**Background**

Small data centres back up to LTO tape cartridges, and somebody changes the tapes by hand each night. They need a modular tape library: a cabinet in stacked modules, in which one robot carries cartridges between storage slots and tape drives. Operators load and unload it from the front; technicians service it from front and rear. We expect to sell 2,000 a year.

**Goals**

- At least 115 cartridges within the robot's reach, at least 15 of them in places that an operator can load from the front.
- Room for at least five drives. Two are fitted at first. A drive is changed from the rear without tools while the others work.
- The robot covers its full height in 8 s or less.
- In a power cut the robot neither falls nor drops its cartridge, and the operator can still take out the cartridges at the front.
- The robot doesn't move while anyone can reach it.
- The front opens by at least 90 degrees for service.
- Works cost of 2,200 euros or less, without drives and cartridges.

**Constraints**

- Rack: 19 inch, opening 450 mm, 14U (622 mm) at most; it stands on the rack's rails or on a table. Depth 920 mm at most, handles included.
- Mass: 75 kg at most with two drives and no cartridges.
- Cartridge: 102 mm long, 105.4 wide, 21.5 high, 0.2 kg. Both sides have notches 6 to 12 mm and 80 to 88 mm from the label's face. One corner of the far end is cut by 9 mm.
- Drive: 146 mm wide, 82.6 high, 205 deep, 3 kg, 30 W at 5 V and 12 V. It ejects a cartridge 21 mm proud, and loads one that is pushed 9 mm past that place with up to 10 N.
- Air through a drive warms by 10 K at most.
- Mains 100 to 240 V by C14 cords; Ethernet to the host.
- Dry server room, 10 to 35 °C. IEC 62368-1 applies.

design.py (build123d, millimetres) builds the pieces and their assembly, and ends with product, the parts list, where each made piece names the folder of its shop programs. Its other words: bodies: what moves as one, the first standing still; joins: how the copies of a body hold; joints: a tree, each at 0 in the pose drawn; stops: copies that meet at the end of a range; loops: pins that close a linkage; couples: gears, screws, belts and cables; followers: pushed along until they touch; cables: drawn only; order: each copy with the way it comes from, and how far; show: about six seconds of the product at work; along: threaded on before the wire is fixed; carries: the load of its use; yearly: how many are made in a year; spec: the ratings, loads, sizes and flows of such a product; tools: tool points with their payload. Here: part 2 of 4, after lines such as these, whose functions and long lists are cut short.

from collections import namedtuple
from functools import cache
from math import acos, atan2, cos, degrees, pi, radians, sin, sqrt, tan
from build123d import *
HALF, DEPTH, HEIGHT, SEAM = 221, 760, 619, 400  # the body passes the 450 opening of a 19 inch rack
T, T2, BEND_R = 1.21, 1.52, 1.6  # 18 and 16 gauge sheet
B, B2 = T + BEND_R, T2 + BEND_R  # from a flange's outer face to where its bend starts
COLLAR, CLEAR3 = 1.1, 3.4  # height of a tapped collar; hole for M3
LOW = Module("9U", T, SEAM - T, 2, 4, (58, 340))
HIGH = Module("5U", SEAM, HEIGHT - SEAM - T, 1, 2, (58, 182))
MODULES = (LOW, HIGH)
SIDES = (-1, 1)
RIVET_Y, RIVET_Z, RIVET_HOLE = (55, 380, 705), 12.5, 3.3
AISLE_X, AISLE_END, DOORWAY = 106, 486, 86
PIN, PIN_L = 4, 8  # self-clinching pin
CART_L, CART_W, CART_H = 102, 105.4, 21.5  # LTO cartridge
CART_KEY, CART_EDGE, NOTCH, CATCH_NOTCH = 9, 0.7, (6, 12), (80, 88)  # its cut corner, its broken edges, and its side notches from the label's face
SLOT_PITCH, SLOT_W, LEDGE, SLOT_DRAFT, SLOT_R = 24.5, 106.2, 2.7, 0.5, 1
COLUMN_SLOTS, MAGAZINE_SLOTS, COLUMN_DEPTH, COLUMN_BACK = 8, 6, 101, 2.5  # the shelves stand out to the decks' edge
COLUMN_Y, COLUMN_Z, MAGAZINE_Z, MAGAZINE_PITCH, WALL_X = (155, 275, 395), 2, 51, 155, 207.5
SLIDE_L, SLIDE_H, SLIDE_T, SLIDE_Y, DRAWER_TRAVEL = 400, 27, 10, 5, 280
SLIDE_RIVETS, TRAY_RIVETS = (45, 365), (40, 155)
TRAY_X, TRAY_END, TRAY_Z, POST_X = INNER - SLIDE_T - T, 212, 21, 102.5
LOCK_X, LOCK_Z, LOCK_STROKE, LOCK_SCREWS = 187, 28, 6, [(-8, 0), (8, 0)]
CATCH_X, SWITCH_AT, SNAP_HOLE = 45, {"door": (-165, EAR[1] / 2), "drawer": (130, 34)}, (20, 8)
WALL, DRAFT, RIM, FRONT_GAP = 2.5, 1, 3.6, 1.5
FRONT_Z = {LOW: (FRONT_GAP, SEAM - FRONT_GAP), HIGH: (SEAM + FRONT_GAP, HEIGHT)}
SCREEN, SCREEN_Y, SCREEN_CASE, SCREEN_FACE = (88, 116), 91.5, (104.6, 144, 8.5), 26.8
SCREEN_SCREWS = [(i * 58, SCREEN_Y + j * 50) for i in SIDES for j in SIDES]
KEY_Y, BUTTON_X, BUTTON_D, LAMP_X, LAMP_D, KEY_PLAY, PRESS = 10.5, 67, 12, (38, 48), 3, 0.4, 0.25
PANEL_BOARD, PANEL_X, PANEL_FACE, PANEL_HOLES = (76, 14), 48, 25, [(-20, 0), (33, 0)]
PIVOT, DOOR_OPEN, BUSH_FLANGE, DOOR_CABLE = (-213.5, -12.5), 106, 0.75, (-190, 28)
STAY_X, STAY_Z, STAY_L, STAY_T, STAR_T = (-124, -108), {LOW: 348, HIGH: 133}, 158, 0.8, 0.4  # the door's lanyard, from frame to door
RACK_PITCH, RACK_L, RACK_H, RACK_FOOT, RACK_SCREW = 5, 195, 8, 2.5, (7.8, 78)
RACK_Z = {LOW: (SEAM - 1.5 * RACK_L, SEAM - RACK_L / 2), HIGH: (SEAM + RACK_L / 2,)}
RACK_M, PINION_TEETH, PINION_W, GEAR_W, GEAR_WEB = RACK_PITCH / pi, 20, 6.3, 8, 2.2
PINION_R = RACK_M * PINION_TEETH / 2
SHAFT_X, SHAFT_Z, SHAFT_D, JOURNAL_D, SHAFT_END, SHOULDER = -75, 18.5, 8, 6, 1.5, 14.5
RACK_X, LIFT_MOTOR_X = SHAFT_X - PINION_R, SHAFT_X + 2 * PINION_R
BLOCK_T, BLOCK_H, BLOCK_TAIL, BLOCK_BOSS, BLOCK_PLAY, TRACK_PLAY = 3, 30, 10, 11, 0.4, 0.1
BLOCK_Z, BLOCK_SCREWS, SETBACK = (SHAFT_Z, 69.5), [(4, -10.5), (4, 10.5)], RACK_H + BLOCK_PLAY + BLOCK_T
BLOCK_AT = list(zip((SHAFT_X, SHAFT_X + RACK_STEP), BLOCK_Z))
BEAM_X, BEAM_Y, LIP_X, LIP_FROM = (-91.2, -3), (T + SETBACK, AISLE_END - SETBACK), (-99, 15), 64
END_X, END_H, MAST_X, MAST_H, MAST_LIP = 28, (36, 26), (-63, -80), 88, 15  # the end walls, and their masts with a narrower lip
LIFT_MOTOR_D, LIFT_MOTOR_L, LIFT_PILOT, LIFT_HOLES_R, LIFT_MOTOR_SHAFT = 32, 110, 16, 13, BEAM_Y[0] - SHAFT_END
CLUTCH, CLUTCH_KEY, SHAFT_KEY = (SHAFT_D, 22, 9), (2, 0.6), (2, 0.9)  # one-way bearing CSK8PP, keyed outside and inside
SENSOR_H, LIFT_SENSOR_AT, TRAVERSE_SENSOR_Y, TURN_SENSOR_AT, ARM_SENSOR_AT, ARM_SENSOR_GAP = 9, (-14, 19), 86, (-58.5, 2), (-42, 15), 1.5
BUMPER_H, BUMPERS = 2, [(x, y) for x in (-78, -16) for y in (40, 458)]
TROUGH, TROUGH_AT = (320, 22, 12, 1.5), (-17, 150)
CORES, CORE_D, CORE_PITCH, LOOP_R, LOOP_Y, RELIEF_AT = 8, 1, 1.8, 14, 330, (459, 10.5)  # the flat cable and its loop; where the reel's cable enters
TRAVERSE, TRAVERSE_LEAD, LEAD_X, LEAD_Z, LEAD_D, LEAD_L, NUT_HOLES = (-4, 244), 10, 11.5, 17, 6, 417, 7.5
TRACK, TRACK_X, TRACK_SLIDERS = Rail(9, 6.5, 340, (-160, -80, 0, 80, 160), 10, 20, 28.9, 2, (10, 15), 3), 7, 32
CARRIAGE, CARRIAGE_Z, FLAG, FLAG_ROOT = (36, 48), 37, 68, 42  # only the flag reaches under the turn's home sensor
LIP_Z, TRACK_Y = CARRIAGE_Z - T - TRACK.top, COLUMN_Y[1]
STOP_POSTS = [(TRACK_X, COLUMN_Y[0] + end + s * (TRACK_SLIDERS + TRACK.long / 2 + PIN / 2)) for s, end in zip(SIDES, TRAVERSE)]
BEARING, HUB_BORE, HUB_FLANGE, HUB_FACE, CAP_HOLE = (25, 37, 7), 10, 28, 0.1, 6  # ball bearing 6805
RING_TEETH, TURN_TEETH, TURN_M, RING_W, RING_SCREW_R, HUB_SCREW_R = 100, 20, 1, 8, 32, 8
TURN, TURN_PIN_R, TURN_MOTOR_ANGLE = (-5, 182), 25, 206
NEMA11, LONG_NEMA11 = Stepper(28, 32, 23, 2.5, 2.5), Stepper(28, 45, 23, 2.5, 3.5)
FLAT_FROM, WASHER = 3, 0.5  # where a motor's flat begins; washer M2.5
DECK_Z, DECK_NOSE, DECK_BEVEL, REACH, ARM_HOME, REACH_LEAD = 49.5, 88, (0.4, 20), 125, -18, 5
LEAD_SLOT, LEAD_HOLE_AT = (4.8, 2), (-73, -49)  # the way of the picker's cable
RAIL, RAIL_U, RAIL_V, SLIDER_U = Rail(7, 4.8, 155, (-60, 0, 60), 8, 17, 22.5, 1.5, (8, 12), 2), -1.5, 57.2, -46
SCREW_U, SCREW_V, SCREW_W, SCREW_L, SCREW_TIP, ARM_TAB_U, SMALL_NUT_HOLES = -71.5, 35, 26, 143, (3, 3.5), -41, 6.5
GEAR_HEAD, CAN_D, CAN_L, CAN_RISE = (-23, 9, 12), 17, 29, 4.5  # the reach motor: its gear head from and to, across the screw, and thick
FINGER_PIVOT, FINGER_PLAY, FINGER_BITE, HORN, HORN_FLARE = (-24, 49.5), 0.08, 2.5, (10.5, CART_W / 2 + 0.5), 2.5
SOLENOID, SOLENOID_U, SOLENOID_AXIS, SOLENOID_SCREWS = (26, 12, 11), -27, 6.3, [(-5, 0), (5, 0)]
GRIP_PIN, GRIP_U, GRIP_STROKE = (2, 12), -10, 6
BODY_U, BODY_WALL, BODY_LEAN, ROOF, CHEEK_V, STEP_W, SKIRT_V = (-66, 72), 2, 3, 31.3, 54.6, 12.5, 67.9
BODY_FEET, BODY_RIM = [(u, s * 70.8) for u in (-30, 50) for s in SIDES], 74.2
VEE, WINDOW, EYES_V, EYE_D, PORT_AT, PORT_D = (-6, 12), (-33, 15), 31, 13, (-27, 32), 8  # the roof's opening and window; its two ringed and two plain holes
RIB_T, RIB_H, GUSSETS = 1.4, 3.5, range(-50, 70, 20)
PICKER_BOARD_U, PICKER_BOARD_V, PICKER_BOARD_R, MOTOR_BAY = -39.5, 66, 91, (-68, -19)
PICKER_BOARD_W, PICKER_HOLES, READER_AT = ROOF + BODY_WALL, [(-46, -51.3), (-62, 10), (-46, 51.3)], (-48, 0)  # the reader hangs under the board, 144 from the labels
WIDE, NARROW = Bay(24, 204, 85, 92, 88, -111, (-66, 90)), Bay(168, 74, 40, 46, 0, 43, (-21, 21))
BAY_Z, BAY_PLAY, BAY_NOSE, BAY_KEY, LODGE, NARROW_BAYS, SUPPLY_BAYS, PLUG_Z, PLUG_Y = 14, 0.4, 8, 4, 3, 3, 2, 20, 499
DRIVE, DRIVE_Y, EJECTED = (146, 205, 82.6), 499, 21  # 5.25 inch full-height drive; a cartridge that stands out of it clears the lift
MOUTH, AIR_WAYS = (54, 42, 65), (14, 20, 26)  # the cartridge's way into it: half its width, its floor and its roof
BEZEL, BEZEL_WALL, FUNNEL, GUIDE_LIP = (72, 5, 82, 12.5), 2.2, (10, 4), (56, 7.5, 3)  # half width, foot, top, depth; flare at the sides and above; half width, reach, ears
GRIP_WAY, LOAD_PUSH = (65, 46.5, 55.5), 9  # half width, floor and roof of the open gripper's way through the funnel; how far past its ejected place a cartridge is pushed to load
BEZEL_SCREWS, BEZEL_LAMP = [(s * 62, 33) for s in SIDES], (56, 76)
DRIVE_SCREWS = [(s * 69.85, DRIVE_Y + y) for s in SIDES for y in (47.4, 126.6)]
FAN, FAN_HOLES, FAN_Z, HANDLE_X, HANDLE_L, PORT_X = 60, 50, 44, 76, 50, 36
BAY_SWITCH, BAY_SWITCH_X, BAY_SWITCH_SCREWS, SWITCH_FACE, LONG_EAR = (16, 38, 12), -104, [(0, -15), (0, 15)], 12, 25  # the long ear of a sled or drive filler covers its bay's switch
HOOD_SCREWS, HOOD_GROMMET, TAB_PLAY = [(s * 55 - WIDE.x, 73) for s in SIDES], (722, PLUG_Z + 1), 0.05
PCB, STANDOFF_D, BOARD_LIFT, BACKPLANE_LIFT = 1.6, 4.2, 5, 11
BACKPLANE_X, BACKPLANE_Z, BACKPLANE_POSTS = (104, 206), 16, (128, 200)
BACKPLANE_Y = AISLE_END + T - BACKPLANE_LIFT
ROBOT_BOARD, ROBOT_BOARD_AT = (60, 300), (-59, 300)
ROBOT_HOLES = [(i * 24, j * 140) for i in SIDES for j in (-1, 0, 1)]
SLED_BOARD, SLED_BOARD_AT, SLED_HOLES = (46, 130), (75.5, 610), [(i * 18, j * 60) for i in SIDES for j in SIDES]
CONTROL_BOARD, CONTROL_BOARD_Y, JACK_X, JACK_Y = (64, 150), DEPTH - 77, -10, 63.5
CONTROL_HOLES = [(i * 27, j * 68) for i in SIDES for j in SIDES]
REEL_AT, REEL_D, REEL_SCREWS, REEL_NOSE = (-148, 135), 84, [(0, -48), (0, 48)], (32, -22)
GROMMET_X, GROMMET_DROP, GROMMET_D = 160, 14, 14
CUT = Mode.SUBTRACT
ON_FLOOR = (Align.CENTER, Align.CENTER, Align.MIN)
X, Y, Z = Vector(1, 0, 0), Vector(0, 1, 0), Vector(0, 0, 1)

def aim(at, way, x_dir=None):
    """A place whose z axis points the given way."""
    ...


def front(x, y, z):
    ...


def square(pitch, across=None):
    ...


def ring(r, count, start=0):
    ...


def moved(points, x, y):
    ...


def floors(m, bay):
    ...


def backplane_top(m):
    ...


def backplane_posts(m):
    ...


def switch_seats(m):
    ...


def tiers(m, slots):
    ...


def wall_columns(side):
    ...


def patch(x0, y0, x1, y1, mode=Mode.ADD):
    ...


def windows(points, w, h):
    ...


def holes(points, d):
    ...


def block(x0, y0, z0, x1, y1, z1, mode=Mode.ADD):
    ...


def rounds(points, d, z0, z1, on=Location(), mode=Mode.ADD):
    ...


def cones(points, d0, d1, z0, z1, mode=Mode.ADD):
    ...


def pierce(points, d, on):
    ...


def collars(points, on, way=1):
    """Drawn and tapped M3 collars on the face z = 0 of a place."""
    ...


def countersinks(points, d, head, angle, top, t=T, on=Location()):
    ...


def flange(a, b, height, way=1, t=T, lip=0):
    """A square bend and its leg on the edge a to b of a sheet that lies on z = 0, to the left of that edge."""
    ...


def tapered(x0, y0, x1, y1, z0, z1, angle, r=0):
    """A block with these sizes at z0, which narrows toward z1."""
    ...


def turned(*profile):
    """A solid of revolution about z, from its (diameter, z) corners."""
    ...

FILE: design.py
def make_platform():
    """A narrow hat section in the left half of the aisle. Its right lip carries the rail and covers the lead screw; each end wall rises to a mast for the guide blocks."""
    (x0, x1), (y0, y1), (left, right), wall = BEAM_X, BEAM_Y, LIP_X, LIP_Z - B
    nose, tail, lip = front(0, y0 + T, 0), front(0, y1, 0), Pos(0, 0, LIP_Z - T)
    with BuildPart() as beam:
        with BuildSketch():
            patch(x0 + B, y0 + B, x1 - B, y1 - B)
            holes(moved(ROBOT_HOLES, *ROBOT_BOARD_AT), STANDOFF_D)
        extrude(amount=T)
        add([flange((x1, y0 + 8), (x1, y1 - 8), wall), aim((x1 - T, 0, 0), X) * flange((y1 - 8, LIP_Z), (LIP_FROM, LIP_Z), right - x1 + T)])
        add([flange((x0, y1 - 8), (x0, y0 + 8), wall), aim((x0 + T, 0, 0), -X) * flange((y0 + 8, -LIP_Z), (y1 - 8, -LIP_Z), x0 + T - left)])
        add([flange((x0 + B, y0), (x1 - B, y0), B + 1), aim((0, y0, 0), Y) * flange((left, -MAST_H), (MAST_X[1], -MAST_H), MAST_LIP)])
        add([flange((x1 - B, y1), (x0 + B, y1), B + 1), tail * flange((MAST_X[1], MAST_H), (left, MAST_H), MAST_LIP)])
        for end, high, inward in zip((nose, tail), END_H, (0, T)):
            with BuildSketch(Plane(end)):
                for x, z in ((END_X, high), (MAST_X[0], MAST_H - B)):
                    patch(left, B, x, z)
                holes(BLOCK_AT, BLOCK_BOSS + 0.1)
            extrude(amount=T)
            collars([(x - a, z + b) for x, z in BLOCK_AT for a, b in BLOCK_SCREWS], end * Pos(0, 0, inward), 1 if inward else -1)
        pierce([(LIFT_MOTOR_X, SHAFT_Z)], LIFT_PILOT + 0.1, nose)
        countersinks(moved(ring(LIFT_HOLES_R, 4, 45), LIFT_MOTOR_X, SHAFT_Z), 3.7, 5.5, 90, True, on=nose)
        pierce(moved(square(LONG_NEMA11.holes), LEAD_X, LEAD_Z), 2.9, nose)
        add(nose * Pos(*LIFT_SENSOR_AT) * make_box(*SNAP_HOLE[::-1], T), mode=CUT)
        pierce([(LEAD_X, LEAD_Z)], LEAD_D + 2, tail)
        block(LEAD_X - LEAD_D / 2 - 0.2, y1 - T, 0, LEAD_X + LEAD_D / 2 + 0.2, y1, LEAD_Z, CUT)  # the lead screw comes in from below
        countersinks([(TRACK_X, TRACK_Y + y) for y in TRACK.screws], 3.7, 5.5, 90, False, on=lip)
        pierce(STOP_POSTS, PIN, lip)
        add(lip * Pos(TRACK_X, TRAVERSE_SENSOR_Y) * make_box(*SNAP_HOLE[::-1], T), mode=CUT)
        pierce([RELIEF_AT], CAP_HOLE, aim((x0, 0, 0), X))
    return beam.part


def make_trough():
    """An extruded channel, in which the picker's flat cable rolls out."""
    length, w, h, wall = TROUGH
    with BuildPart() as trough:
        block(0, -w / 2, 0, length, w / 2, h)
        block(0, wall - w / 2, wall, length, w / 2 - wall, h, CUT)
    return trough.part


# ---------------------------------------------------------------- traverse and picker
TRACK_SCREWS = [spot for s in SIDES for spot in moved(square(*TRACK.holes[::-1]), TRACK_X, s * TRACK_SLIDERS)]


def make_carriage():
    """A plate on two sliders. Its tab reaches round and under the platform's lip to the nut; the home sensors of traverse and turn see its flag."""
    (w, l), z, neck = CARRIAGE, LEAD_Z - CARRIAGE_Z + T, LIP_X[1] + 2
    with BuildPart() as carriage:
        with BuildSketch():
            patch(-w, -FLAG_ROOT, w, l - B)
            patch(TRACK_X - 6, -FLAG, TRACK_X + 6, 0)
            holes([(0, 0)], BEARING[1] - 3)
            holes(ring(RING_SCREW_R, 3), CLEAR3)
        extrude(amount=T)
        countersinks(TRACK_SCREWS, 3.7, 5.5, 90, True)
        add(flange((w, l), (neck, l), T - z + 6, -1))
        block(LEAD_X - 12, l - T, z - 6, neck, l, z + 6)
        block(LEAD_X - LEAD_D / 2 - 0.4, l - T, z - 6, LEAD_X + LEAD_D / 2 + 0.4, l, z + LEAD_D / 2 + 0.4, CUT)
        collars([(LEAD_X + s * NUT_HOLES, z) for s in SIDES], front(0, l - T, 0))
    return carriage.part


HUB_L = DECK_Z - T2 - CARRIAGE_Z


def make_hub():
    d = BEARING[0]
    with BuildPart() as hub:
        add(turned((HUB_BORE, HUB_FACE), (d - 1, HUB_FACE), (d, HUB_FACE + 0.5), (d, BEARING[2]), (HUB_FLANGE, BEARING[2]), (HUB_FLANGE, HUB_L), (HUB_BORE, HUB_L)))
        rounds(ring(HUB_SCREW_R, 3), 3, 0, HUB_L, mode=CUT)
        block(-HUB_FLANGE, -LEAD_SLOT[0] / 2, HUB_L - LEAD_SLOT[1], 0, LEAD_SLOT[0] / 2, HUB_L, CUT)  # the lead leaves under the deck
    return hub.part


def make_bearing_cap():
    with BuildPart() as cap:
        with BuildSketch():
            Circle(HUB_FLANGE / 2)
            holes(ring(HUB_SCREW_R, 3), CLEAR3)
            holes([(0, 0)], CAP_HOLE)
        extrude(amount=T2)
    return cap.part


TURN_MOTOR_AT = ring(TURN_M * (RING_TEETH + TURN_TEETH) / 2, 1, TURN_MOTOR_ANGLE)[0]

def make_picker_deck():
    """x points at the slot; every corner stays within the circle between the two walls of cartridges."""
    root, v0, v1, side = SCREW_U + B2, SCREW_V - 11, SCREW_V + 11, BODY_RIM + 0.3
    nose = [(56, side), (70, 70), (DECK_NOSE, 46)]
    with BuildPart() as deck:
        with BuildSketch() as blank:
            Polygon(*[(u, -v) for u, v in nose], *nose[::-1], (-56, side), (-77, 62), (-77, v1 + 2), (root + 2, v1 + 2), (root + 2, v1), (root, v1), (root, v0),
                    (root + 2, v0), (root + 2, v0 - 2), (-76, v0 - 2), (-80, -54), (-56, -side), align=None)
            fillet([v for v in blank.vertices() if abs(v.X - root) > 3], 2)
            holes([TURN_MOTOR_AT], 22.2)
            holes(moved(square(NEMA11.holes), *TURN_MOTOR_AT), 2.9)
            holes(BODY_FEET, CLEAR3)
            holes([(TURN_PIN_R, 0)], PIN)
            holes([LEAD_HOLE_AT], CAP_HOLE)
            windows([TURN_SENSOR_AT], *SNAP_HOLE[::-1])
            windows([ARM_SENSOR_AT], *SNAP_HOLE)
            holes([(RAIL_U + u, RAIL_V) for u in RAIL.screws], 2)
        extrude(amount=T2)
        with BuildSketch(Plane.XZ):  # the cartridge's edge rides up this bevel
            Polygon((DECK_NOSE, DECK_BEVEL[0]), (DECK_NOSE, T2), (DECK_NOSE - (T2 - DECK_BEVEL[0]) / tan(radians(DECK_BEVEL[1])), T2), align=None)
        extrude(amount=CART_W, both=True, mode=CUT)
        countersinks(ring(HUB_SCREW_R, 3), CLEAR3, 5.5, 90, True, T2)
        add(flange((SCREW_U, v1), (SCREW_U, v0), T2 + SCREW_W + 6, t=T2))
        seat = aim((SCREW_U, SCREW_V, T2 + SCREW_W), X)
        pierce([(0, 0)], 7.2, seat)
        pierce([(s * SMALL_NUT_HOLES, 0) for s in SIDES], 2.4, seat)
    return deck.part


def make_picker_arm():
    """Its edge x = 0 pushes the cartridge squarely, between two flared horns that centre it."""
    root, v0, v1, tail = ARM_TAB_U + B2, SCREW_V - 11, SCREW_V + 11, (SOLENOID_U - SOLENOID[0] / 2, SOLENOID[1] / 2)
    horn = [(0, HORN[1]), (HORN[0] / 2, HORN[1]), (HORN[0], HORN[1] + HORN_FLARE), (HORN[0], 59)]
    with BuildPart() as arm:
        with BuildSketch() as blank:
            Polygon(*horn, (-33, 59), (-39, 66.5), (-55, 66.5), (-55, v1 + 2.2), (root + 2, v1 + 2.2), (root + 2, v1), (root, v1), (root, v0),
                    (root + 2, v0), (root + 2, tail[1]), tail, (tail[0], -tail[1]), (-12.5, -tail[1]), (-12.5, -39), (-29, -44), *[(x, -y) for x, y in [*horn, (-29, 59)][::-1]], align=None)
            fillet([v for v in blank.vertices() if abs(v.Y) > 57 or -45 < v.Y < 7], 1.5)
            holes(moved(square(*RAIL.holes), SLIDER_U, RAIL_V) + moved(SOLENOID_SCREWS, SOLENOID_U, 0), 2.4)
            holes([(FINGER_PIVOT[0], s * FINGER_PIVOT[1]) for s in SIDES], 3)
            with Locations((GRIP_U + GRIP_STROKE / 2, 0)):
                SlotCenterToCenter(GRIP_STROKE, GRIP_PIN[0] + 0.6, mode=CUT)
        extrude(amount=T2)
        add(flange((ARM_TAB_U, v1), (ARM_TAB_U, v0), SCREW_W - RAIL.top + 4.6, t=T2))
        seat = aim((ARM_TAB_U, SCREW_V, SCREW_W - RAIL.top), X)
        pierce([(0, 0)], 5.6, seat)
        pierce([(s * SMALL_NUT_HOLES, 0) for s in SIDES], 2, seat)
    return arm.part


def make_finger():
    """One lies on the arm and one, turned over, under it. The solenoid's pin in the fork opens the tooth; the pivot lies inboard of the tooth, so a pull shuts it."""
    (u, v), side, tip, back, fork = FINGER_PIVOT, HORN[1] + 0.2, CART_W / 2 - FINGER_BITE, NOTCH[0] + 0.8, GRIP_PIN[0] / 2 + 0.1
    with BuildPart() as finger:
        with BuildSketch() as blank:
            Polygon((u - 4, v - 4), (u + 7, v - 4), (GRIP_U - 2.7, 41), (GRIP_U - 2.7, -4), (GRIP_U + 2.7, -4), (GRIP_U + 2.7, 41), (-2, side),
                    (back, side), (back, tip), (back + 2, tip), (HORN[0], side), (HORN[0], side + 4), (u + 6, side + 4), (u - 4, v + 4), align=None)
            fillet([corner for corner in blank.vertices() if corner.Y > 0 and corner.X < 0 or corner.Y > side + 1], 1.5)
            patch(GRIP_U - fork, -4, GRIP_U + fork, 2, CUT)
            holes([FINGER_PIVOT], 4.2)
        extrude(amount=T2)
    return finger.part


def tunnel(wall=0):
    """The room along u in which cartridge and fingers run, or with a wall the outside of the picker's body."""
    lean = tan(radians(BODY_LEAN))
    half = [(SKIRT_V + wall, 0), (SKIRT_V + wall - lean * (STEP_W + wall), STEP_W + wall), (CHEEK_V + wall - lean * wall, STEP_W + wall), (CHEEK_V + wall - lean * (ROOF + wall - STEP_W), ROOF + wall)]
    with BuildPart() as prism:
        with BuildSketch(Plane.YZ) as section:
            Polygon(*half, *[(-v, w) for v, w in half[::-1]], align=None)
            fillet([corner for corner in section.vertices() if corner.Y > 1], 1 + wall / 4)
        extrude(amount=150, both=True)
    return prism.part


def roof_rib(a, b):
    run = Vector(b) - Vector(a)
    return Pos(*a) * Rot(0, 0, degrees(atan2(run.Y, run.X))) * tapered(-RIB_T / 2, -RIB_T / 2, run.length + RIB_T / 2, RIB_T / 2, PICKER_BOARD_W, PICKER_BOARD_W + RIB_H, 1.5)


def make_picker_body(drilled=True):
    """A ribbed hood over the cartridge. Its roof opens in a V between two cheeks; one is pointed, the other covers the lead screw and bears its tip. The board lies on its tail."""
    (u0, u1), top, rim, rear, over_screw = BODY_U, PICKER_BOARD_W, CHEEK_V - 1.5, PICKER_BOARD_U + 1.5, SCREW_V - 5.5
    slope = (rim - 1 - VEE[1]) / (u1 - VEE[0])
    vee = [VEE, (VEE[0], -VEE[1]), (u1, 1 - rim), (u1, over_screw), (VEE[0] + (over_screw - VEE[1]) / slope, over_screw)]
    bay = [(u0, -42), (PICKER_BOARD_U + 0.2, -42), (PICKER_BOARD_U + 0.2, -WINDOW[1]), (WINDOW[0], -WINDOW[1]), WINDOW, (-56.5, WINDOW[1]), (-56.5, 6), (u0, 6)]
    frame, eye = (WINDOW[0] + 1.2, WINDOW[1] + 1.2), EYE_D / 2 - 0.7
    with BuildPart() as body:
        add(tunnel(BODY_WALL))
        add(tapered(u0, -100, u1, 100, 0, top, DRAFT), mode=Mode.INTERSECT)
        cones(BODY_FEET, 6.3, 5.8, 0, STEP_W + BODY_WALL)
        block(BODY_FEET[0][0], -BODY_RIM, 0, BODY_FEET[-1][0], BODY_RIM, BODY_WALL)
        with BuildSketch(Plane.YZ) as gusset:
            Polygon((CHEEK_V, STEP_W + 1), (SKIRT_V - 2, STEP_W + 1), (CHEEK_V, ROOF), align=None)
            mirror(about=Plane.YZ)
        fins = extrude(amount=RIB_T, both=True, mode=Mode.PRIVATE) & tapered(-RIB_T / 2 - 0.1, -100, RIB_T / 2 + 0.1, 100, STEP_W, ROOF, 0.7)
        add([Pos(u, 0) * fin for u in GUSSETS for fin in fins.solids()])
        add(tunnel(), mode=CUT)
        with BuildSketch(Plane.XY.offset(ROOF)) as openings:  # the second lets the turn motor, the reader and the gripper's lead through
            Polygon(*vee, align=None)
            Polygon(*bay[::-1], align=None)
            fillet([corner for corner in openings.vertices() if VEE[0] - 1 < corner.X < u1 - 1], 5)
        extrude(amount=BODY_WALL, dir=Z, mode=CUT)
        for s in SIDES:
            add([roof_rib((a, s * b), (c, s * d)) for a, b, c, d in ((rear, rim, u1 - 5, rim), (0, EYES_V + eye, 0, rim), (rear, frame[1], rear, rim), (rear, frame[1], *frame), (*frame, -eye * 0.9, EYES_V - eye * 0.4))])
        add([roof_rib((frame[0], -frame[1]), frame), roof_rib((frame[0], 0), (VEE[0] - 2, 0)), roof_rib((VEE[0] - 2, -VEE[1]), (VEE[0] - 2, VEE[1]))])
        cones([(0, s * EYES_V) for s in SIDES], EYE_D, EYE_D - 0.2, top, top + RIB_H)
        cones([(0, s * EYES_V) for s in SIDES], EYE_D - 3.2, EYE_D - 2.9, ROOF, top + RIB_H, CUT)
        rounds([(PORT_AT[0], s * PORT_AT[1]) for s in SIDES], PORT_D, ROOF, top, mode=CUT)
        cones(PICKER_HOLES, 5.6, 5.8, ROOF - 6, ROOF)
        cones(PICKER_HOLES, 2.25, 2.45, ROOF - 6, top, CUT)
        cones(BODY_FEET, 2.45, 2.15, 0, STEP_W + BODY_WALL, CUT)
        add(tapered(u1 - 3.6, SCREW_V - 4.5, u1 - 0.8, SCREW_V + 4.5, ROOF, CART_H + 0.8, DRAFT))
        if drilled:
            rounds([(0, 0)], SCREW_TIP[0] + 0.2, -5, 0, aim((u1, SCREW_V, SCREW_W), X), CUT)
    return body.part


def make_picker_board():
    """A segment behind the body, whose curved edge stays within the turning circle; the reach motor lies in its bay."""
    with BuildPart() as board:
        with BuildSketch() as outline:
            Circle(PICKER_BOARD_R)
            patch(-PICKER_BOARD_R - 1, -PICKER_BOARD_V, PICKER_BOARD_U, PICKER_BOARD_V, Mode.INTERSECT)
            patch(-PICKER_BOARD_R, MOTOR_BAY[1], MOTOR_BAY[0], PICKER_BOARD_V, CUT)
            fillet(outline.vertices().sort_by_distance(MOTOR_BAY)[0], 1.5)
            holes(PICKER_HOLES, 3.2)
        extrude(amount=PCB)
    return board.part


def make_drive_bezel():
    """A shell on the drive's face, z toward the aisle: a funnel leads the cartridge in over the guide lip, and slots under it let the air through."""
    (half, low, high, deep), (lip, reach, ear), floor = BEZEL, GUIDE_LIP, MOUTH[1]
    with BuildPart() as bezel:
        add(tapered(-half, low, half, high, 0, deep, DRAFT, 3))
        add(bezel_room(), mode=CUT)
        add(funnel(), mode=CUT)
        add(tapered(-GRIP_WAY[0], GRIP_WAY[1], GRIP_WAY[0], GRIP_WAY[2], 0, deep, -DRAFT), mode=CUT)
        sill = floor - deep * tan(radians(DRAFT))
        with BuildSketch(Plane.YZ):
            Polygon((sill - 2, deep), (sill, deep), (sill - 0.1, deep + reach - 3), (sill - 1, deep + reach), (sill - 1.9, deep + reach), align=None)
        extrude(amount=lip - 1, both=True)
        fillet(bezel.edges().filter_by(Axis.X).sort_by_distance((0, sill - 2, deep))[0], BEZEL_WALL / 2)
        add([tapered(s * (lip - 1) - 1, sill - 1.7, s * (lip - 1) + 1, sill + ear, 0, deep + reach - 1, DRAFT / 2) for s in SIDES])
        cones(BEZEL_SCREWS, 6.4, 6.8, BEZEL_WALL, deep, CUT)
        rounds(BEZEL_SCREWS, CLEAR3, 0, BEZEL_WALL, mode=CUT)
        with BuildSketch(Plane.XY.offset(deep)):
            with Locations(*[(x, z + 1.5) for x in (-36, 0, 36) for z in AIR_WAYS]):
                SlotOverall(33, 3.6)
            with Locations(BEZEL_LAMP):
                Circle(LAMP_D / 2)
        extrude(amount=-BEZEL_WALL, mode=CUT)
    return bezel.part


def funnel(wall=0):
    (half, floor, roof), deep = MOUTH, BEZEL[3]
    with BuildPart() as way:
        for z, (wider, higher), lower in ((0, (0, 0), 0), (deep, FUNNEL, deep * tan(radians(DRAFT)))):
            with BuildSketch(Plane.XY.offset(z)):
                patch(-half - wider - 1.2 * wall, floor - lower - wall, half + wider + 1.2 * wall, roof + higher + wall)
        loft(ruled=True)
    return way.part


def bezel_room():
    half, low, high, deep = BEZEL
    with BuildPart() as room:
        add(tapered(BEZEL_WALL - half, low + BEZEL_WALL, half - BEZEL_WALL, high - BEZEL_WALL, 0, deep - BEZEL_WALL, DRAFT, 1.5))
        add(funnel(BEZEL_WALL), mode=CUT)
        fillet(room.edges().group_by(Axis.Z)[-1], 1)
        cones(BEZEL_SCREWS, 9.6, 10, 0, deep, CUT)
    return room.part


# ---------------------------------------------------------------- rear units and boards
def unit_tray(bay):
    """A tray that slides in a shelf: a tab in front for its plug, and a rear wall with an ear for its thumb screw."""
    half, end = bay.w / 2, DEPTH + T
    with BuildPart() as tray:
        with BuildSketch():
            patch(B - half, PLUG_Y + B, half - B, end - B)
        extrude(amount=T)
        add([flange((half, PLUG_Y + 8), (half, DEPTH - 4), bay.h - BAY_KEY), flange((-half, DEPTH - 4), (-half, PLUG_Y + 8), bay.h - 1)])
        add([flange((half - B, end), (B - half, end), bay.h), flange((bay.plug - 22, PLUG_Y), (bay.plug + 9, PLUG_Y), PLUG_Z + 14)])
        block(0, DEPTH, bay.h / 2 - 10, bay.ear + (5 if bay.ear > 0 else -LONG_EAR), end, bay.h / 2 + 10)
        pierce([(bay.ear, bay.h / 2)], CLEAR3, front(0, end, 0))
        block(bay.plug - 4.5, PLUG_Y, PLUG_Z - 9.5, bay.plug + 4.5, PLUG_Y + T, PLUG_Z + 9.5, CUT)
    return tray.part


def make_sled_tray():
    wall, half, (low, high) = front(0, DEPTH + T, 0), WIDE.w / 2, (FAN_Z + s * (HANDLE_L / 2 + 8) for s in SIDES)
    vents = [(6.4 * (i + j % 2 / 2), 5.55 * j) for i in range(-5, 6) for j in range(-5, 6)]
    with BuildPart() as tray:
        add(unit_tray(WIDE))
        block(half - T, DEPTH - 4, low, half, DEPTH - TAB_PLAY - B, high)  # a tab of the side, which the handle's screws tie to the rear wall
        add(aim((half, 0, 0), -X) * flange((DEPTH - TAB_PLAY, -high), (DEPTH - TAB_PLAY, -low), half - HANDLE_X + 7))
        pierce(moved([v for v in vents if Vector(v).length < 27], -WIDE.x, FAN_Z), 5, wall)
        pierce(moved(square(FAN_HOLES), -WIDE.x, FAN_Z), 5.3, wall)
        pierce([(HANDLE_X, FAN_Z + s * HANDLE_L / 2) for s in SIDES] + HOOD_SCREWS, CLEAR3, front(0, DEPTH, 0))
        block(PORT_X - SNAP_HOLE[0] / 2, DEPTH, FAN_Z - SNAP_HOLE[1] / 2, PORT_X + SNAP_HOLE[0] / 2, DEPTH + T, FAN_Z + SNAP_HOLE[1] / 2, CUT)
        countersinks(moved(DRIVE_SCREWS, -WIDE.x, 0), 3.7, 5.5, 90, False)
        pierce(moved(SLED_HOLES, *SLED_BOARD_AT), STANDOFF_D, Location())
    return tray.part


def make_sled_hood():
    """Closes the room between drive and rear wall, so that the fan draws through the drive; z = 0 is under its top."""
    (w, length, h), end = DRIVE, DEPTH - 4
    x0, x1, start = -WIDE.x - w / 2, -WIDE.x + w / 2, DRIVE_Y + length + 0.3
    with BuildPart() as hood:
        with BuildSketch():
            patch(x0 + B, start, x1 - B, DEPTH - B)
        extrude(amount=T)
        add([flange((x1, start), (x1, end), h, -1), flange((x0, end), (x0, start), h, -1), flange((x1 - B, DEPTH), (x0 + B, DEPTH), 17, -1)])
        for x in (x0, x1 - T):
            block(x, end, 3.5 - h, x + T, DEPTH - 0.2, -3.5)
        add(front(-WIDE.x, DEPTH, FAN_Z - h) * make_box(FAN + 2, FAN + 2, T), mode=CUT)
        collars(moved(HOOD_SCREWS, 0, -h), front(0, DEPTH - T, 0))
        pierce([HOOD_GROMMET], GROMMET_D, aim((x1, 0, -h), X))
    return hood.part


def make_blade_tray():
    with BuildPart() as tray:
        add(unit_tray(NARROW))
        rounds(moved(CONTROL_HOLES, 0, CONTROL_BOARD_Y), STANDOFF_D, 0, T, mode=CUT)
        block(JACK_X - 8.5, DEPTH, BOARD_LIFT + PCB, JACK_X + 8.5, DEPTH + T, BOARD_LIFT + PCB + 14.5, CUT)
        pierce([(s * HANDLE_L / 2, 31) for s in SIDES], CLEAR3, front(0, DEPTH + T, 0))
        pierce([(x, z) for x in (8, 15, 22) for z in (12, 19)], 4.5, front(0, DEPTH + T, 0))
    return tray.part


def make_filler(bay):
    """Covers an empty bay; its far end is bent into the opening."""
    way = 1 if bay.ear > 0 else -1
    far, ends = -way * bay.w / 2, (2, bay.h - BAY_KEY - 0.5)
    with BuildPart() as filler:
        with BuildSketch():
            patch(far + way * B, 0.3, -far, bay.h + 2)
            patch(0, bay.h / 2 - 10, bay.ear + (5 if way > 0 else -LONG_EAR), bay.h / 2 + 10)
            holes([(bay.ear, bay.h / 2)], CLEAR3)
        extrude(amount=T)
        add(flange(*[(far, y) for y in ends[::-way]], 14))
    return filler.part


def make_board(size, points, at=(0, 0)):
    with BuildPart() as board:
        with BuildSketch():
            with Locations(at):
                Rectangle(*size)
            holes(points, 3.2)
        extrude(amount=PCB)
    return board.part


def backplane_outline(m):
    (x0, x1), top = BACKPLANE_X, backplane_top(m)
    return (x1 - x0, top - BACKPLANE_Z), [(-x, z) for x, z in backplane_posts(m)], (-(x0 + x1) / 2, (top + BACKPLANE_Z) / 2)


# ---------------------------------------------------------------- bought parts
def make_screw(d, length, head, high, kind="button"):
    shank = [(0, -length), (0.75 * d, -length), (d, 0.12 * d - length)]
    shapes = {"button": [*shank, (d, 0), (head, 0), (head, 0.2 * high), (0.8 * head, 0.7 * high), (0.45 * head, high), (0, high)],
              "cap": [*shank, (d, 0), (head, 0), (head, high), (0, high)],
              "countersunk": [*shank, (d, (d - head) / 2), (head, 0), (0, 0)],
              "tapping": [(0, -length), (0.2 * d, -length), (d, 0.8 * d - length), (d, 0), (head, 0), (head, 0.55 * high), (0.65 * head, high), (0, high)]}
    with BuildPart() as screw:
        add(turned(*shapes[kind]))
        with BuildSketch(Plane.XY.offset(high)):
            if kind in ("button", "cap"):
                RegularPolygon(d / 3, 6, major_radius=False)
            else:
                Rectangle(0.9 * d, 0.2 * d)
                Rectangle(0.2 * d, 0.9 * d)
        extrude(amount=-0.35 * d, mode=CUT)
    return screw.part


def make_thumb_screw():
    return turned((0, -6), (2.3, -6), (3, -5.6), (3, 0), (7, 0), (7, 4), (9.5, 4), (9.5, 9.5), (8.5, 10), (0, 10))


def make_shoulder_screw():
    shoulder = T2 + 2 * FINGER_PLAY
    with BuildPart() as screw:
        add(turned((0, -4.5), (2.3, -4.5), (3, -4.1), (3, 0), (4, 0), (4, shoulder), (7, shoulder), (7, shoulder + 1.8), (0, shoulder + 1.8)))
        block(-4, -0.4, shoulder + 0.9, 4, 0.4, shoulder + 1.8, CUT)
    return screw.part


def make_rivet(grip):
    return turned((1.6, 0), (6, 0), (3.2, -0.81), (3.2, -grip), (4.6, -grip), (4.6, -grip - 1.2), (3.2, -grip - 2.2), (0, -grip - 2.2), (0, -0.4), (1.6, -0.4))


def make_lanyard_eye():
    with BuildPart() as eye:
        add(make_tube(3.2, 7, STAY_T))
        block(-1.3, -11, 0, 1.3, -3.1, 2.6)  # crimped on the rope
    return eye.part


def make_pin(d, length, knurl=0):
    foot = [(d + 0.1, 0), (d + 0.1, knurl), (d, knurl)] if knurl else [(d, 0)]
    return turned((0, 0), *foot, (d, length - 1), (d - 1, length), (0, length))


def make_dowel(d, length):
    return turned((0, 0), (0.8 * d, 0), (d, 0.1 * d), (d, length - 0.1 * d), (0.8 * d, length), (0, length))


def make_tube(bore, d, length):
    return turned((bore, 0), (d, 0), (d, length), (bore, length))


def make_bush(bore, d, t=T):
    """A slit bush that clips into a round hole in sheet, from the side of -z."""
    return turned((bore + 0.08, -BUSH_FLANGE), (d + 3, -BUSH_FLANGE), (d + 3, 0), (d, 0), (d, t), (d + 0.8, t), (d - 0.4, t + 2), (bore + 0.08, t + 2))


def make_e_clip(groove, d, t, gap):
    with BuildPart() as clip:
        add(make_tube(groove, d, t))
        block(0, -gap / 2, 0, d, gap / 2, t, CUT)
    return clip.part

def make_stepper(size, shaft, by_rear=False):
    with BuildPart() as motor:
        with BuildSketch() as section:
            Rectangle(size.side, size.side)
            chamfer(section.vertices(), 2.5)
        extrude(amount=-size.length)
        rounds([(0, 0)], 22, 0, 2)
        rounds([(0, 0)], shaft + 0.1, -16, 2, mode=CUT)
        rounds(square(size.holes), size.screw, *((-size.length, size.deep - size.length) if by_rear else (-size.deep, 0)), mode=CUT)
    return motor.part

def make_motor_shaft(d, length, flat=0, inside=15.9, groove=None):
    with BuildPart() as shaft:
        rounds([(0, 0)], d, -inside, length)
        if flat:
            block(d / 2 - flat, -d, FLAT_FROM, d, d, length, CUT)
        if groove:
            add(Pos(0, 0, groove) * make_tube(3.2, d + 1, 0.65), mode=CUT)
    return shaft.part


def make_lead_nut(d, barrel, length, collar, thick, spacing, hole):
    """Its flange, cut flat above and below, stands on z = 0."""
    with BuildPart() as nut:
        add(turned((d, 0), (collar, 0), (collar, thick), (barrel, thick), (barrel, length), (d, length)))
        block(-collar, -barrel / 2 - 0.5, 0, collar, barrel / 2 + 0.5, length, Mode.INTERSECT)
        rounds([(s * spacing, 0) for s in SIDES], hole, 0, thick, mode=CUT)
    return nut.part


def make_lift_motor():
    """Gearbox, motor, brake and encoder in line."""
    d, end = LIFT_MOTOR_D, -LIFT_MOTOR_L
    with BuildPart() as motor:
        add(turned((0, end), (d - 4, end), (d - 4, end + 28), (d - 1, end + 28), (d - 1, -36), (d, -36), (d, 0), (LIFT_PILOT, 0), (LIFT_PILOT, 1.5), (0, 1.5)))
        rounds([(0, 0)], SHAFT_D + 0.1, -16, 1.5, mode=CUT)
        rounds(ring(LIFT_HOLES_R, 4, 45), 3, -5, 0, mode=CUT)
    return motor.part


def make_reach_motor():
    """The round can; z runs along it, from the screw that it drives."""
    start, end = GEAR_HEAD[0], GEAR_HEAD[0] - CAN_L
    return turned((0, end), (CAN_D - 1, end), (CAN_D, end + 0.5), (CAN_D, start - 1), (CAN_D - 2, start), (0, start))


def make_gear_head():
    start, end, thick = GEAR_HEAD
    with BuildPart() as head:
        block(start, CAN_RISE - 5, -thick, -end, CAN_RISE + 5, -0.5)
        block(-end, -6, -thick, end, CAN_RISE + 5, 0)
        rounds([(0, 0)], 7, 0, 1)
        rounds([(0, 0)], 5.1, -10, 1, mode=CUT)
        rounds([(s * SMALL_NUT_HOLES, 0) for s in SIDES], 2, -3.5, 0, mode=CUT)
    return head.part


def make_reach_screw():
    d, neck = SCREW_TIP[0], SCREW_L - SCREW_TIP[1]
    return turned((0, -9.9), (5, -9.9), (5, neck), (d, neck), (d, SCREW_L - 0.4), (d - 0.8, SCREW_L), (0, SCREW_L))


def make_lift_motor_shaft():
    (wide, high), end = SHAFT_KEY, LIFT_MOTOR_SHAFT
    with BuildPart() as shaft:
        add(make_motor_shaft(SHAFT_D - 0.03, end))
        block(0, -wide / 2, end - CLUTCH[2], SHAFT_D / 2 + high, wide / 2, end)
    return shaft.part


def make_clutch_rings():
    (wide, deep), (key, high), (bore, d, length) = CLUTCH_KEY, SHAFT_KEY, CLUTCH
    with BuildPart() as inner:
        add(make_tube(bore, 15, length))
        block(0, -key / 2 - 0.02, 0, bore / 2 + high + 0.1, key / 2 + 0.02, length, CUT)
    with BuildPart() as outer:
        add(make_tube(15, d, length))
        block(d / 2 - deep, -wide / 2, 0, d, wide / 2, length, CUT)
    return inner.part, outer.part


def make_solenoid():
    with BuildPart() as frame:
        add(make_box(*SOLENOID))
        rounds([(0, 0)], 4.1, -SOLENOID[0], SOLENOID[0], aim((0, 0, SOLENOID_AXIS), X), CUT)
        rounds(SOLENOID_SCREWS, 2, 0, 3.5, mode=CUT)
    return frame.part


def make_plunger():
    """z runs along it, from the frame's middle; its return spring is inside the frame."""
    eye, back = GRIP_U - SOLENOID_U, -SOLENOID[0] / 2 - GRIP_STROKE
    with BuildPart() as plunger:
        add(turned((0, back - 1), (7, back - 1), (7, back), (4, back), (4, eye + 2.5), (0, eye + 2.5)))
        rounds([(0, 0)], GRIP_PIN[0], -2, 2, front(0, 0, eye), CUT)
    return plunger.part


def make_rail(size):
    with BuildPart() as rail:
        block(-size.length / 2, -size.w / 2, 0, size.length / 2, size.w / 2, size.h)
        for s in SIDES:
            block(-size.length / 2, s * (size.w / 2 - 0.6), size.h - 2.6, size.length / 2, s * size.w / 2, size.h - 1.2, CUT)
        if size is TRACK:  # tapped from below
            rounds([(u, 0) for u in size.screws], size.screw, 0, size.h - 1.5, mode=CUT)
        else:
            rounds([(s * (REACH + size.long + 2) / 2, 0) for s in SIDES], 2, size.h, size.top - 1)  # end stops
            with Locations(*[(u, 0, size.h) for u in size.screws]):
                CounterBoreHole(1.2, 2.1, 2.3)
    return rail.part


def make_slider(size):
    half, side = size.long / 2, size.w / 2
    with BuildPart() as slider:
        block(-half, -size.wide / 2, size.gap, half, size.wide / 2, size.top)
        block(-half, -side - 0.05, 0, half, side + 0.05, size.h + 0.05, CUT)
        for s in SIDES:
            block(-half, s * (side - 0.55), size.h - 2.55, half, s * (side + 0.1), size.h - 1.25)
        rounds(square(*size.holes), size.screw, size.top - 3.5, size.top, mode=CUT)
    return slider.part


def make_slide(moving):
    """One rail of a ball slide; x along it, z from the cabinet's wall to the tray."""
    half, inner = SLIDE_H / 2, 9.9
    with BuildPart() as rail:
        with BuildSketch(Plane.YZ):
            if moving:
                patch(-inner, 3.2, inner, SLIDE_T)
                patch(1 - inner, 3.2, inner - 1, SLIDE_T - 1, CUT)
                patch(-inner, 5, 1 - inner - 0.5, 6.6, CUT)
                patch(inner, 5, inner - 0.5, 6.6, CUT)
            else:
                patch(-half, 0, half, 9.2)
                patch(1 - half, 1, half - 1, 9.2, CUT)
                for s in SIDES:
                    patch(s * half, 5.05, s * (inner - 0.45), 6.55)
        extrude(amount=SLIDE_L - 1 * moving)
        if not moving:
            block(SLIDE_L - 1, -half, 0, SLIDE_L, half, 8)  # rear stop
        rounds([(y - SLIDE_Y, 0) for y in (TRAY_RIVETS if moving else SLIDE_RIVETS)], RIVET_HOLE, 0, SLIDE_T, mode=CUT)
    return rail.part


def make_lock():
    with BuildPart() as lock:
        block(-15, -8, -14, 15, 8, 0)
        rounds([(0, 0)], 5.1, -16, 16, aim((0, 0, -7), X), CUT)
        rounds(LOCK_SCREWS, 3, -4, 0, mode=CUT)
    return lock.part


def make_lock_bolt():
    """y points to the front: the closing tray rides over the slanted tip, and a pin through the front pushes on the ramp."""
    tip = TRAY_X + T + 2.5 - LOCK_X
    with BuildPart() as bolt:
        rounds([(0, 0)], 5, -15, tip)
        block(-11, -3, -31, 4, 3, -15)
        with BuildSketch(Plane.YZ.offset(-20)):
            Polygon((5, -29), (-12, -19), (-12, -31), (5, -31), align=None)
        extrude(amount=9)
        with BuildSketch(Plane.YZ):
            Polygon((-2, tip), (3, tip - 5), (3, tip), align=None)
        extrude(amount=3, both=True, mode=CUT)
    return bolt.part


def make_snap_in(proud, deep, t=T):
    """A small unit that clips into a square hole in sheet, from the side of +z."""
    w, h = SNAP_HOLE[0] / 2, SNAP_HOLE[1] / 2
    with BuildPart() as unit:
        block(-w - 2, -h - 1.5, 0, w + 2, h + 1.5, proud)
        with BuildSketch(Plane.XZ):
            Polygon(*[(s * x, z) for s in (1, -1) for x, z in [(w - 0.05, 0), (w - 0.05, -t), (w + 0.4, -t), (w - 0.5, -deep)][::s]], align=None)
        extrude(amount=h - 0.05, both=True)
    return unit.part


def make_bay_switch():
    """Its round face stands in a hole of the rear panel, just under the ear that it watches."""
    w, h, deep = BAY_SWITCH
    with BuildPart() as switch:
        block(-w / 2, -h / 2, -deep, w / 2, h / 2, 0)
        rounds([(0, 0)], SWITCH_FACE, 0, T - 0.2)
        rounds(BAY_SWITCH_SCREWS, 3, -4, 0, mode=CUT)
    return switch.part


def make_plug():
    with BuildPart() as plug:
        block(-6, -11, 0, 6, 11, 2)
        add(tapered(-3.8, -8.8, 3.8, 8.8, 2, 12, 0.5))
        with BuildSketch(Plane.XZ):
            Polygon(*[(s * x, z) for s in (1, -1) for x, z in [(4.45, 0), (4.45, -T), (4.9, -T), (4, -10)][::s]], align=None)
        extrude(amount=9.45, both=True)
    return plug.part


def make_socket():
    deep = PLUG_Y - 2.5 - BACKPLANE_Y
    with BuildPart() as socket:
        block(-6.2, -11.2, 0, 6.2, 11.2, deep)
        block(-4, -9, deep - 10.5, 4, 9, deep, CUT)
        add(tapered(-5.8, -10.8, 5.8, 10.8, deep, deep - 2.5, 36), mode=CUT)
    return socket.part


def make_drive():
    w, l, h = DRIVE
    with BuildPart() as drive:
        block(-w / 2, DRIVE_Y, 0, w / 2, DRIVE_Y + l, h)
        block(-MOUTH[0], DRIVE_Y, MOUTH[1], MOUTH[0], DRIVE_Y + 110, MOUTH[2], CUT)
        for z in AIR_WAYS:
            block(-57, DRIVE_Y, z, 57, DRIVE_Y + l, z + 3, CUT)
        rounds(DRIVE_SCREWS, 3, 0, 6, mode=CUT)
        rounds(BEZEL_SCREWS, 3, -6, 0, front(0, DRIVE_Y, 0), CUT)
    return drive.part


def make_fan():
    with BuildPart() as fan:
        with BuildSketch():
            RectangleRounded(FAN, FAN, 4)
            Circle(FAN / 2 - 1.5, mode=CUT)
            Circle(13)
            with PolarLocations(20, 5):
                Rectangle(19, 3, rotation=15)
            holes(square(FAN_HOLES), 4.3)
        extrude(amount=25)
    return fan.part


def make_handle():
    with BuildPart() as handle:
        with BuildSketch(Plane.XZ) as bow:
            patch(-HANDLE_L / 2 - 3.5, 0, HANDLE_L / 2 + 3.5, 26)
            fillet(bow.vertices().group_by(Axis.Y)[-1], 8)
            patch(3.5 - HANDLE_L / 2, 0, HANDLE_L / 2 - 3.5, 20, CUT)
        extrude(amount=3.5, both=True)
        rounds([(s * HANDLE_L / 2, 0) for s in SIDES], 3, 0, 6, mode=CUT)
    return handle.part


INLET, INLET_AT = (30, 22, 21), front(18, DEPTH + T, NARROW.h / 2)


def make_supply():
    half, h, rear = NARROW.w / 2, NARROW.h, aim((0, DEPTH + T, 0), -Y)
    with BuildPart() as supply:
        block(-half, PLUG_Y - 2, 0, half, DEPTH + T, h)
        chamfer(supply.edges().filter_by(Axis.Y), 1.5)
        block(-half, PLUG_Y - 2, h - BAY_KEY, BAY_KEY - half, DEPTH + T, h, CUT)  # passes the tooth of a supply bay
        add(front(0, PLUG_Y, PLUG_Z) * tapered(-3.8, -8.8, 3.8, 8.8, 2, 12, 0.5))
        block(0, DEPTH, h / 2 - 10, NARROW.ear + 5, DEPTH + T, h / 2 + 10)
        pierce([(NARROW.ear, h / 2)], CLEAR3, rear)
        rounds([(-20 + 7 * i, h / 2 + 7 * j) for i in range(-2, 2) for j in range(-2, 3)], 5, 0, DEPTH - PLUG_Y + 4, rear * Pos(4, 0), CUT)  # the fan's air ways
        block(-4, DEPTH, 6, 0, DEPTH + 24, h - 6)  # pull tab
        add(INLET_AT * make_box(*INLET), mode=CUT)
    return supply.part


def make_inlet():
    """IEC C14, with its mouth on z = 0; the earth pin makes first."""
    with BuildPart() as inlet:
        add(make_box(*INLET))
        with BuildSketch() as mouth:
            Rectangle(24.25, 16.3)
            chamfer(mouth.vertices().group_by(Axis.Y)[-1], 4)
        extrude(amount=18, mode=CUT)
        for x, y, tip in ((-7, -2, 6), (7, -2, 6), (0, 2, 3)):
            block(x - 1, y - 2, tip, x + 1, y + 2, 18)
    return inlet.part


def make_screen():
    w, h, deep = SCREEN_CASE
    with BuildPart() as screen:
        block(-w / 2, SCREEN_Y - h / 2, -deep, w / 2, SCREEN_Y + h / 2, 0)
        for x, y in SCREEN_SCREWS:
            block(0, y - 4, -deep, x + (4 if x > 0 else -4), y + 4, 1 - deep)
        rounds(SCREEN_SCREWS, 3.2, -deep, 0, mode=CUT)
    return screen.part


def make_reel():
    """The case; the cable enters at its middle, and leaves by a window in its rim, over a round nose that holds it off the decks' edges."""
    with BuildPart() as reel:
        rounds([(0, 0)], REEL_D, 0, 20)
        rounds([REEL_NOSE], 24, 13, 20)
        block(-6, -53, 0, 6, 53, 2.5)
        rounds([(0, 0)], REEL_D - 4, 2.5, 18.5, mode=CUT)
        rounds([(0, 0)], 8, 18.5, 20, mode=CUT)
        block(REEL_D / 2 - 8, -12, 2.5, REEL_D / 2, 2, 18.5, CUT)
        rounds(REEL_SCREWS, CLEAR3, 0, 3, mode=CUT)
    return reel.part


def make_box(w, l, h):
    with BuildPart() as unit:
        Box(w, l, h, align=ON_FLOOR)
    return unit.part


def make_switch():
    with BuildPart() as switch:
        Box(6, 6, 3.5, align=ON_FLOOR)
        rounds([(0, 0)], 3.6, 2 - PRESS, 3.5, mode=CUT)
    return switch.part


def make_cartridge():
    with BuildPart() as cartridge:
        with BuildSketch():
            with Locations((CART_L / 2, 0)):
                RectangleRounded(CART_L, CART_W, 2)
            with Locations((CART_L, CART_W / 2)):
                RegularPolygon(CART_KEY, 4, mode=CUT)
        extrude(amount=CART_H)
        chamfer(cartridge.edges().filter_by(Plane.XY), CART_EDGE)
        for s in SIDES:
            block(NOTCH[0], s * (CART_W / 2 - 3), 5, NOTCH[1], s * CART_W, 14, CUT)  # notch for the picker
            block(CATCH_NOTCH[0], s * (CART_W / 2 - 1.5), 4, CATCH_NOTCH[1], s * CART_W, 18, CUT)  # and for the slot's catch
    return cartridge.part


ROBOT_Z = HIGH.z + COLUMN_Z + 4 * SLOT_PITCH + LEDGE + 0.1 - DECK_Z  # the deck stands 0.1 over a slot's floor to put a cartridge, and 1.2 under it to fetch one
LIFT = (T + BUMPER_H - ROBOT_Z, HEIGHT - T - BUMPER_H - MAST_H - ROBOT_Z)
PHASE = -degrees((ROBOT_Z + SHAFT_Z) % RACK_PITCH / PINION_R)
TURN_PHASE = 180 / TURN_TEETH - (1 + RING_TEETH / TURN_TEETH) * TURN_MOTOR_ANGLE
UNDER, ACROSS = Rot(180, 0, 0), Rot(0, 0, 90)
ROBOT = Pos(0, 0, ROBOT_Z)
LIP = ROBOT * Pos(0, 0, LIP_Z)
CAR = ROBOT * Pos(0, COLUMN_Y[0], CARRIAGE_Z)
PICKER = ROBOT * Pos(0, COLUMN_Y[0], DECK_Z) * Rot(0, 0, 180)
ARM = PICKER * Pos(ARM_HOME, 0, RAIL.top)
FINGERS = [ARM * Pos(0, 0, T2), ARM * Rot(180, 0, 0)]
GRIP = ARM * Pos(SOLENOID_U, 0, T2)
GRIP_PIN_AT = ARM * Pos(GRIP_U, 0, T2 + SOLENOID_AXIS + 2 - GRIP_PIN[1])
SENSORS = [at * ACROSS for at in (ROBOT * front(0, BEAM_Y[0], 0) * Pos(*LIFT_SENSOR_AT), LIP * Pos(TRACK_X, TRAVERSE_SENSOR_Y), PICKER * aim((*TURN_SENSOR_AT, -T2), -Z))]
MAST_TOPS = [((LIP_X[0] + MAST_X[1]) / 2, y - s * (MAST_LIP + B) / 2) for s, y in zip(SIDES, BEAM_Y)]
LIFT_SHAFT = ROBOT * front(SHAFT_X, AISLE_END - SHAFT_END, SHAFT_Z) * Rot(0, 0, -PHASE)
LIFT_MOTOR = ROBOT * front(LIFT_MOTOR_X, BEAM_Y[0] + T, SHAFT_Z)
LIFT_GEAR = LIFT_MOTOR * Rot(0, 0, 180 / PINION_TEETH + PHASE)
TRAVERSE_MOTOR = ROBOT * aim((LEAD_X, BEAM_Y[0] + T + LONG_NEMA11.length, LEAD_Z), Y)
TRAVERSE_NUT = ROBOT * aim((LEAD_X, COLUMN_Y[0] + CARRIAGE[1], LEAD_Z), Y)
TURN_MOTOR = PICKER * aim((*TURN_MOTOR_AT, 0), -Z)
REACH_MOTOR = PICKER * aim((SCREW_U, SCREW_V, SCREW_W), X)
REACH_CAN = REACH_MOTOR * aim((0, CAN_RISE, -GEAR_HEAD[2] / 2), X)
REACH_NUT = PICKER * aim((ARM_HOME + ARM_TAB_U, SCREW_V, SCREW_W), -X)
FACE = {m: front(0, 0, FRONT_Z[m][0]) for m in MODULES}
PANEL = FACE[HIGH] * Pos(PANEL_X, KEY_Y, PANEL_FACE - PCB)
KEY = FACE[HIGH] * Pos(BUTTON_X, KEY_Y, PANEL_FACE)
AISLE_ENDS = ((T, Y), (AISLE_END, -Y))
BLOCKS = [ROBOT * aim((x, y + way.Y * SETBACK, z), -way, -X) for y, way in AISLE_ENDS for x, z in BLOCK_AT]
RACKS = [aim((RACK_X, y, z), way, -X) for m in MODULES for z in RACK_Z[m] for y, way in AISLE_ENDS]
RACK_SEATS = [at * Pos(RACK_SCREW[0], s * RACK_SCREW[1], RACK_FOOT) for at in RACKS for s in SIDES]
EYES = {m: (front(STAY_X[0], 0, m.z + STAY_Z[m]), aim((STAY_X[1], -RIM, m.z + STAY_Z[m]), Y, -X)) for m in MODULES}


def bay_place(m, bay, k):
    return Pos(bay.x, 0, m.z + floors(m, bay)[k])


SLED_BAYS = {LOW: 0, HIGH: 1}
SLEDS = [bay_place(m, WIDE, k) for m, k in SLED_BAYS.items()]
BEZELS = [at * front(-WIDE.x, DRIVE_Y, T) for at in SLEDS]
SUPPLIES = [bay_place(m, NARROW, 0) for m in MODULES]
BLADE = bay_place(HIGH, NARROW, 2)
EMPTY = {WIDE: [bay_place(m, WIDE, k) for m in MODULES for k in range(m.bays) if k != SLED_BAYS[m]], NARROW: [bay_place(m, NARROW, k) for m, k in ((LOW, 1), (LOW, 2), (HIGH, 1))]}
THUMB = {bay: aim((bay.ear, DEPTH + T, bay.h / 2), Y) for bay in (WIDE, NARROW)}
HANDLES = [*[at * aim((HANDLE_X, DEPTH + T, FAN_Z), Y, Z) for at in SLEDS], BLADE * aim((0, DEPTH + T, 31), Y)]
FANS = [at * front(-WIDE.x, DEPTH, FAN_Z) for at in SLEDS]
LOCKS = [front(LOCK_X, T, m.z + LOCK_Z) for m in MODULES]
BAY_SWITCHES = [aim((x, DEPTH - T, m.z + z), Y) for m in MODULES for x, z in switch_seats(m)]

COLUMNS = [(m, s, y, z) for m in MODULES for z in tiers(m, COLUMN_SLOTS) for s in SIDES for y in wall_columns(s)]
MAGAZINES = [(m, 1, COLUMN_Y[0], z) for m in MODULES for z in tiers(m, MAGAZINE_SLOTS)]
HOLDERS = {f"{name}-{k}": (x, *place) for name, x, places in (("Slot column", WALL_X, COLUMNS), ("Magazine", TRAY_X, MAGAZINES)) for k, place in enumerate(places, 1)}
FILLED = {"Slot column-6": range(2, COLUMN_SLOTS), **{f"Slot column-{k}": range(COLUMN_SLOTS) for k in (12, 13, 14, 15)}, "Magazine-1": (1, 2, 4), "Magazine-3": range(MAGAZINE_SLOTS)}
STORED = [(holder, slot) for holder, slots in FILLED.items() for slot in slots]


def in_slot(holder, slot):
    x, m, side, y, z = HOLDERS[holder]
    return aim((side * (x - COLUMN_BACK), y, m.z + z + slot * SLOT_PITCH + LEDGE), Z, X * side) * Rot(0, -SLOT_DRAFT, 0) * Pos(-CART_L, 0, 0)

def over(place, points, z=0, turn=Location()):
    return [place * Pos(x, y, z) * turn for x, y in points]


if __name__ == "__main__":
    m3, m3_short, m25, m2 = make_screw(3, 6, 5.7, 1.65), make_screw(3, 4, 5.7, 1.65), make_screw(2.5, 4, 4.7, 1.4), make_screw(2, 4, 3.8, 2, "cap")
    short_flush, flush, long_flush = (make_screw(3, length, 5.5, 0, "countersunk") for length in (4, 5, 6))
    big_tapper, small_tapper = make_screw(3.5, 13, 6.6, 2.9, "tapping"), make_screw(2.9, 8, 5.5, 2.4, "tapping")
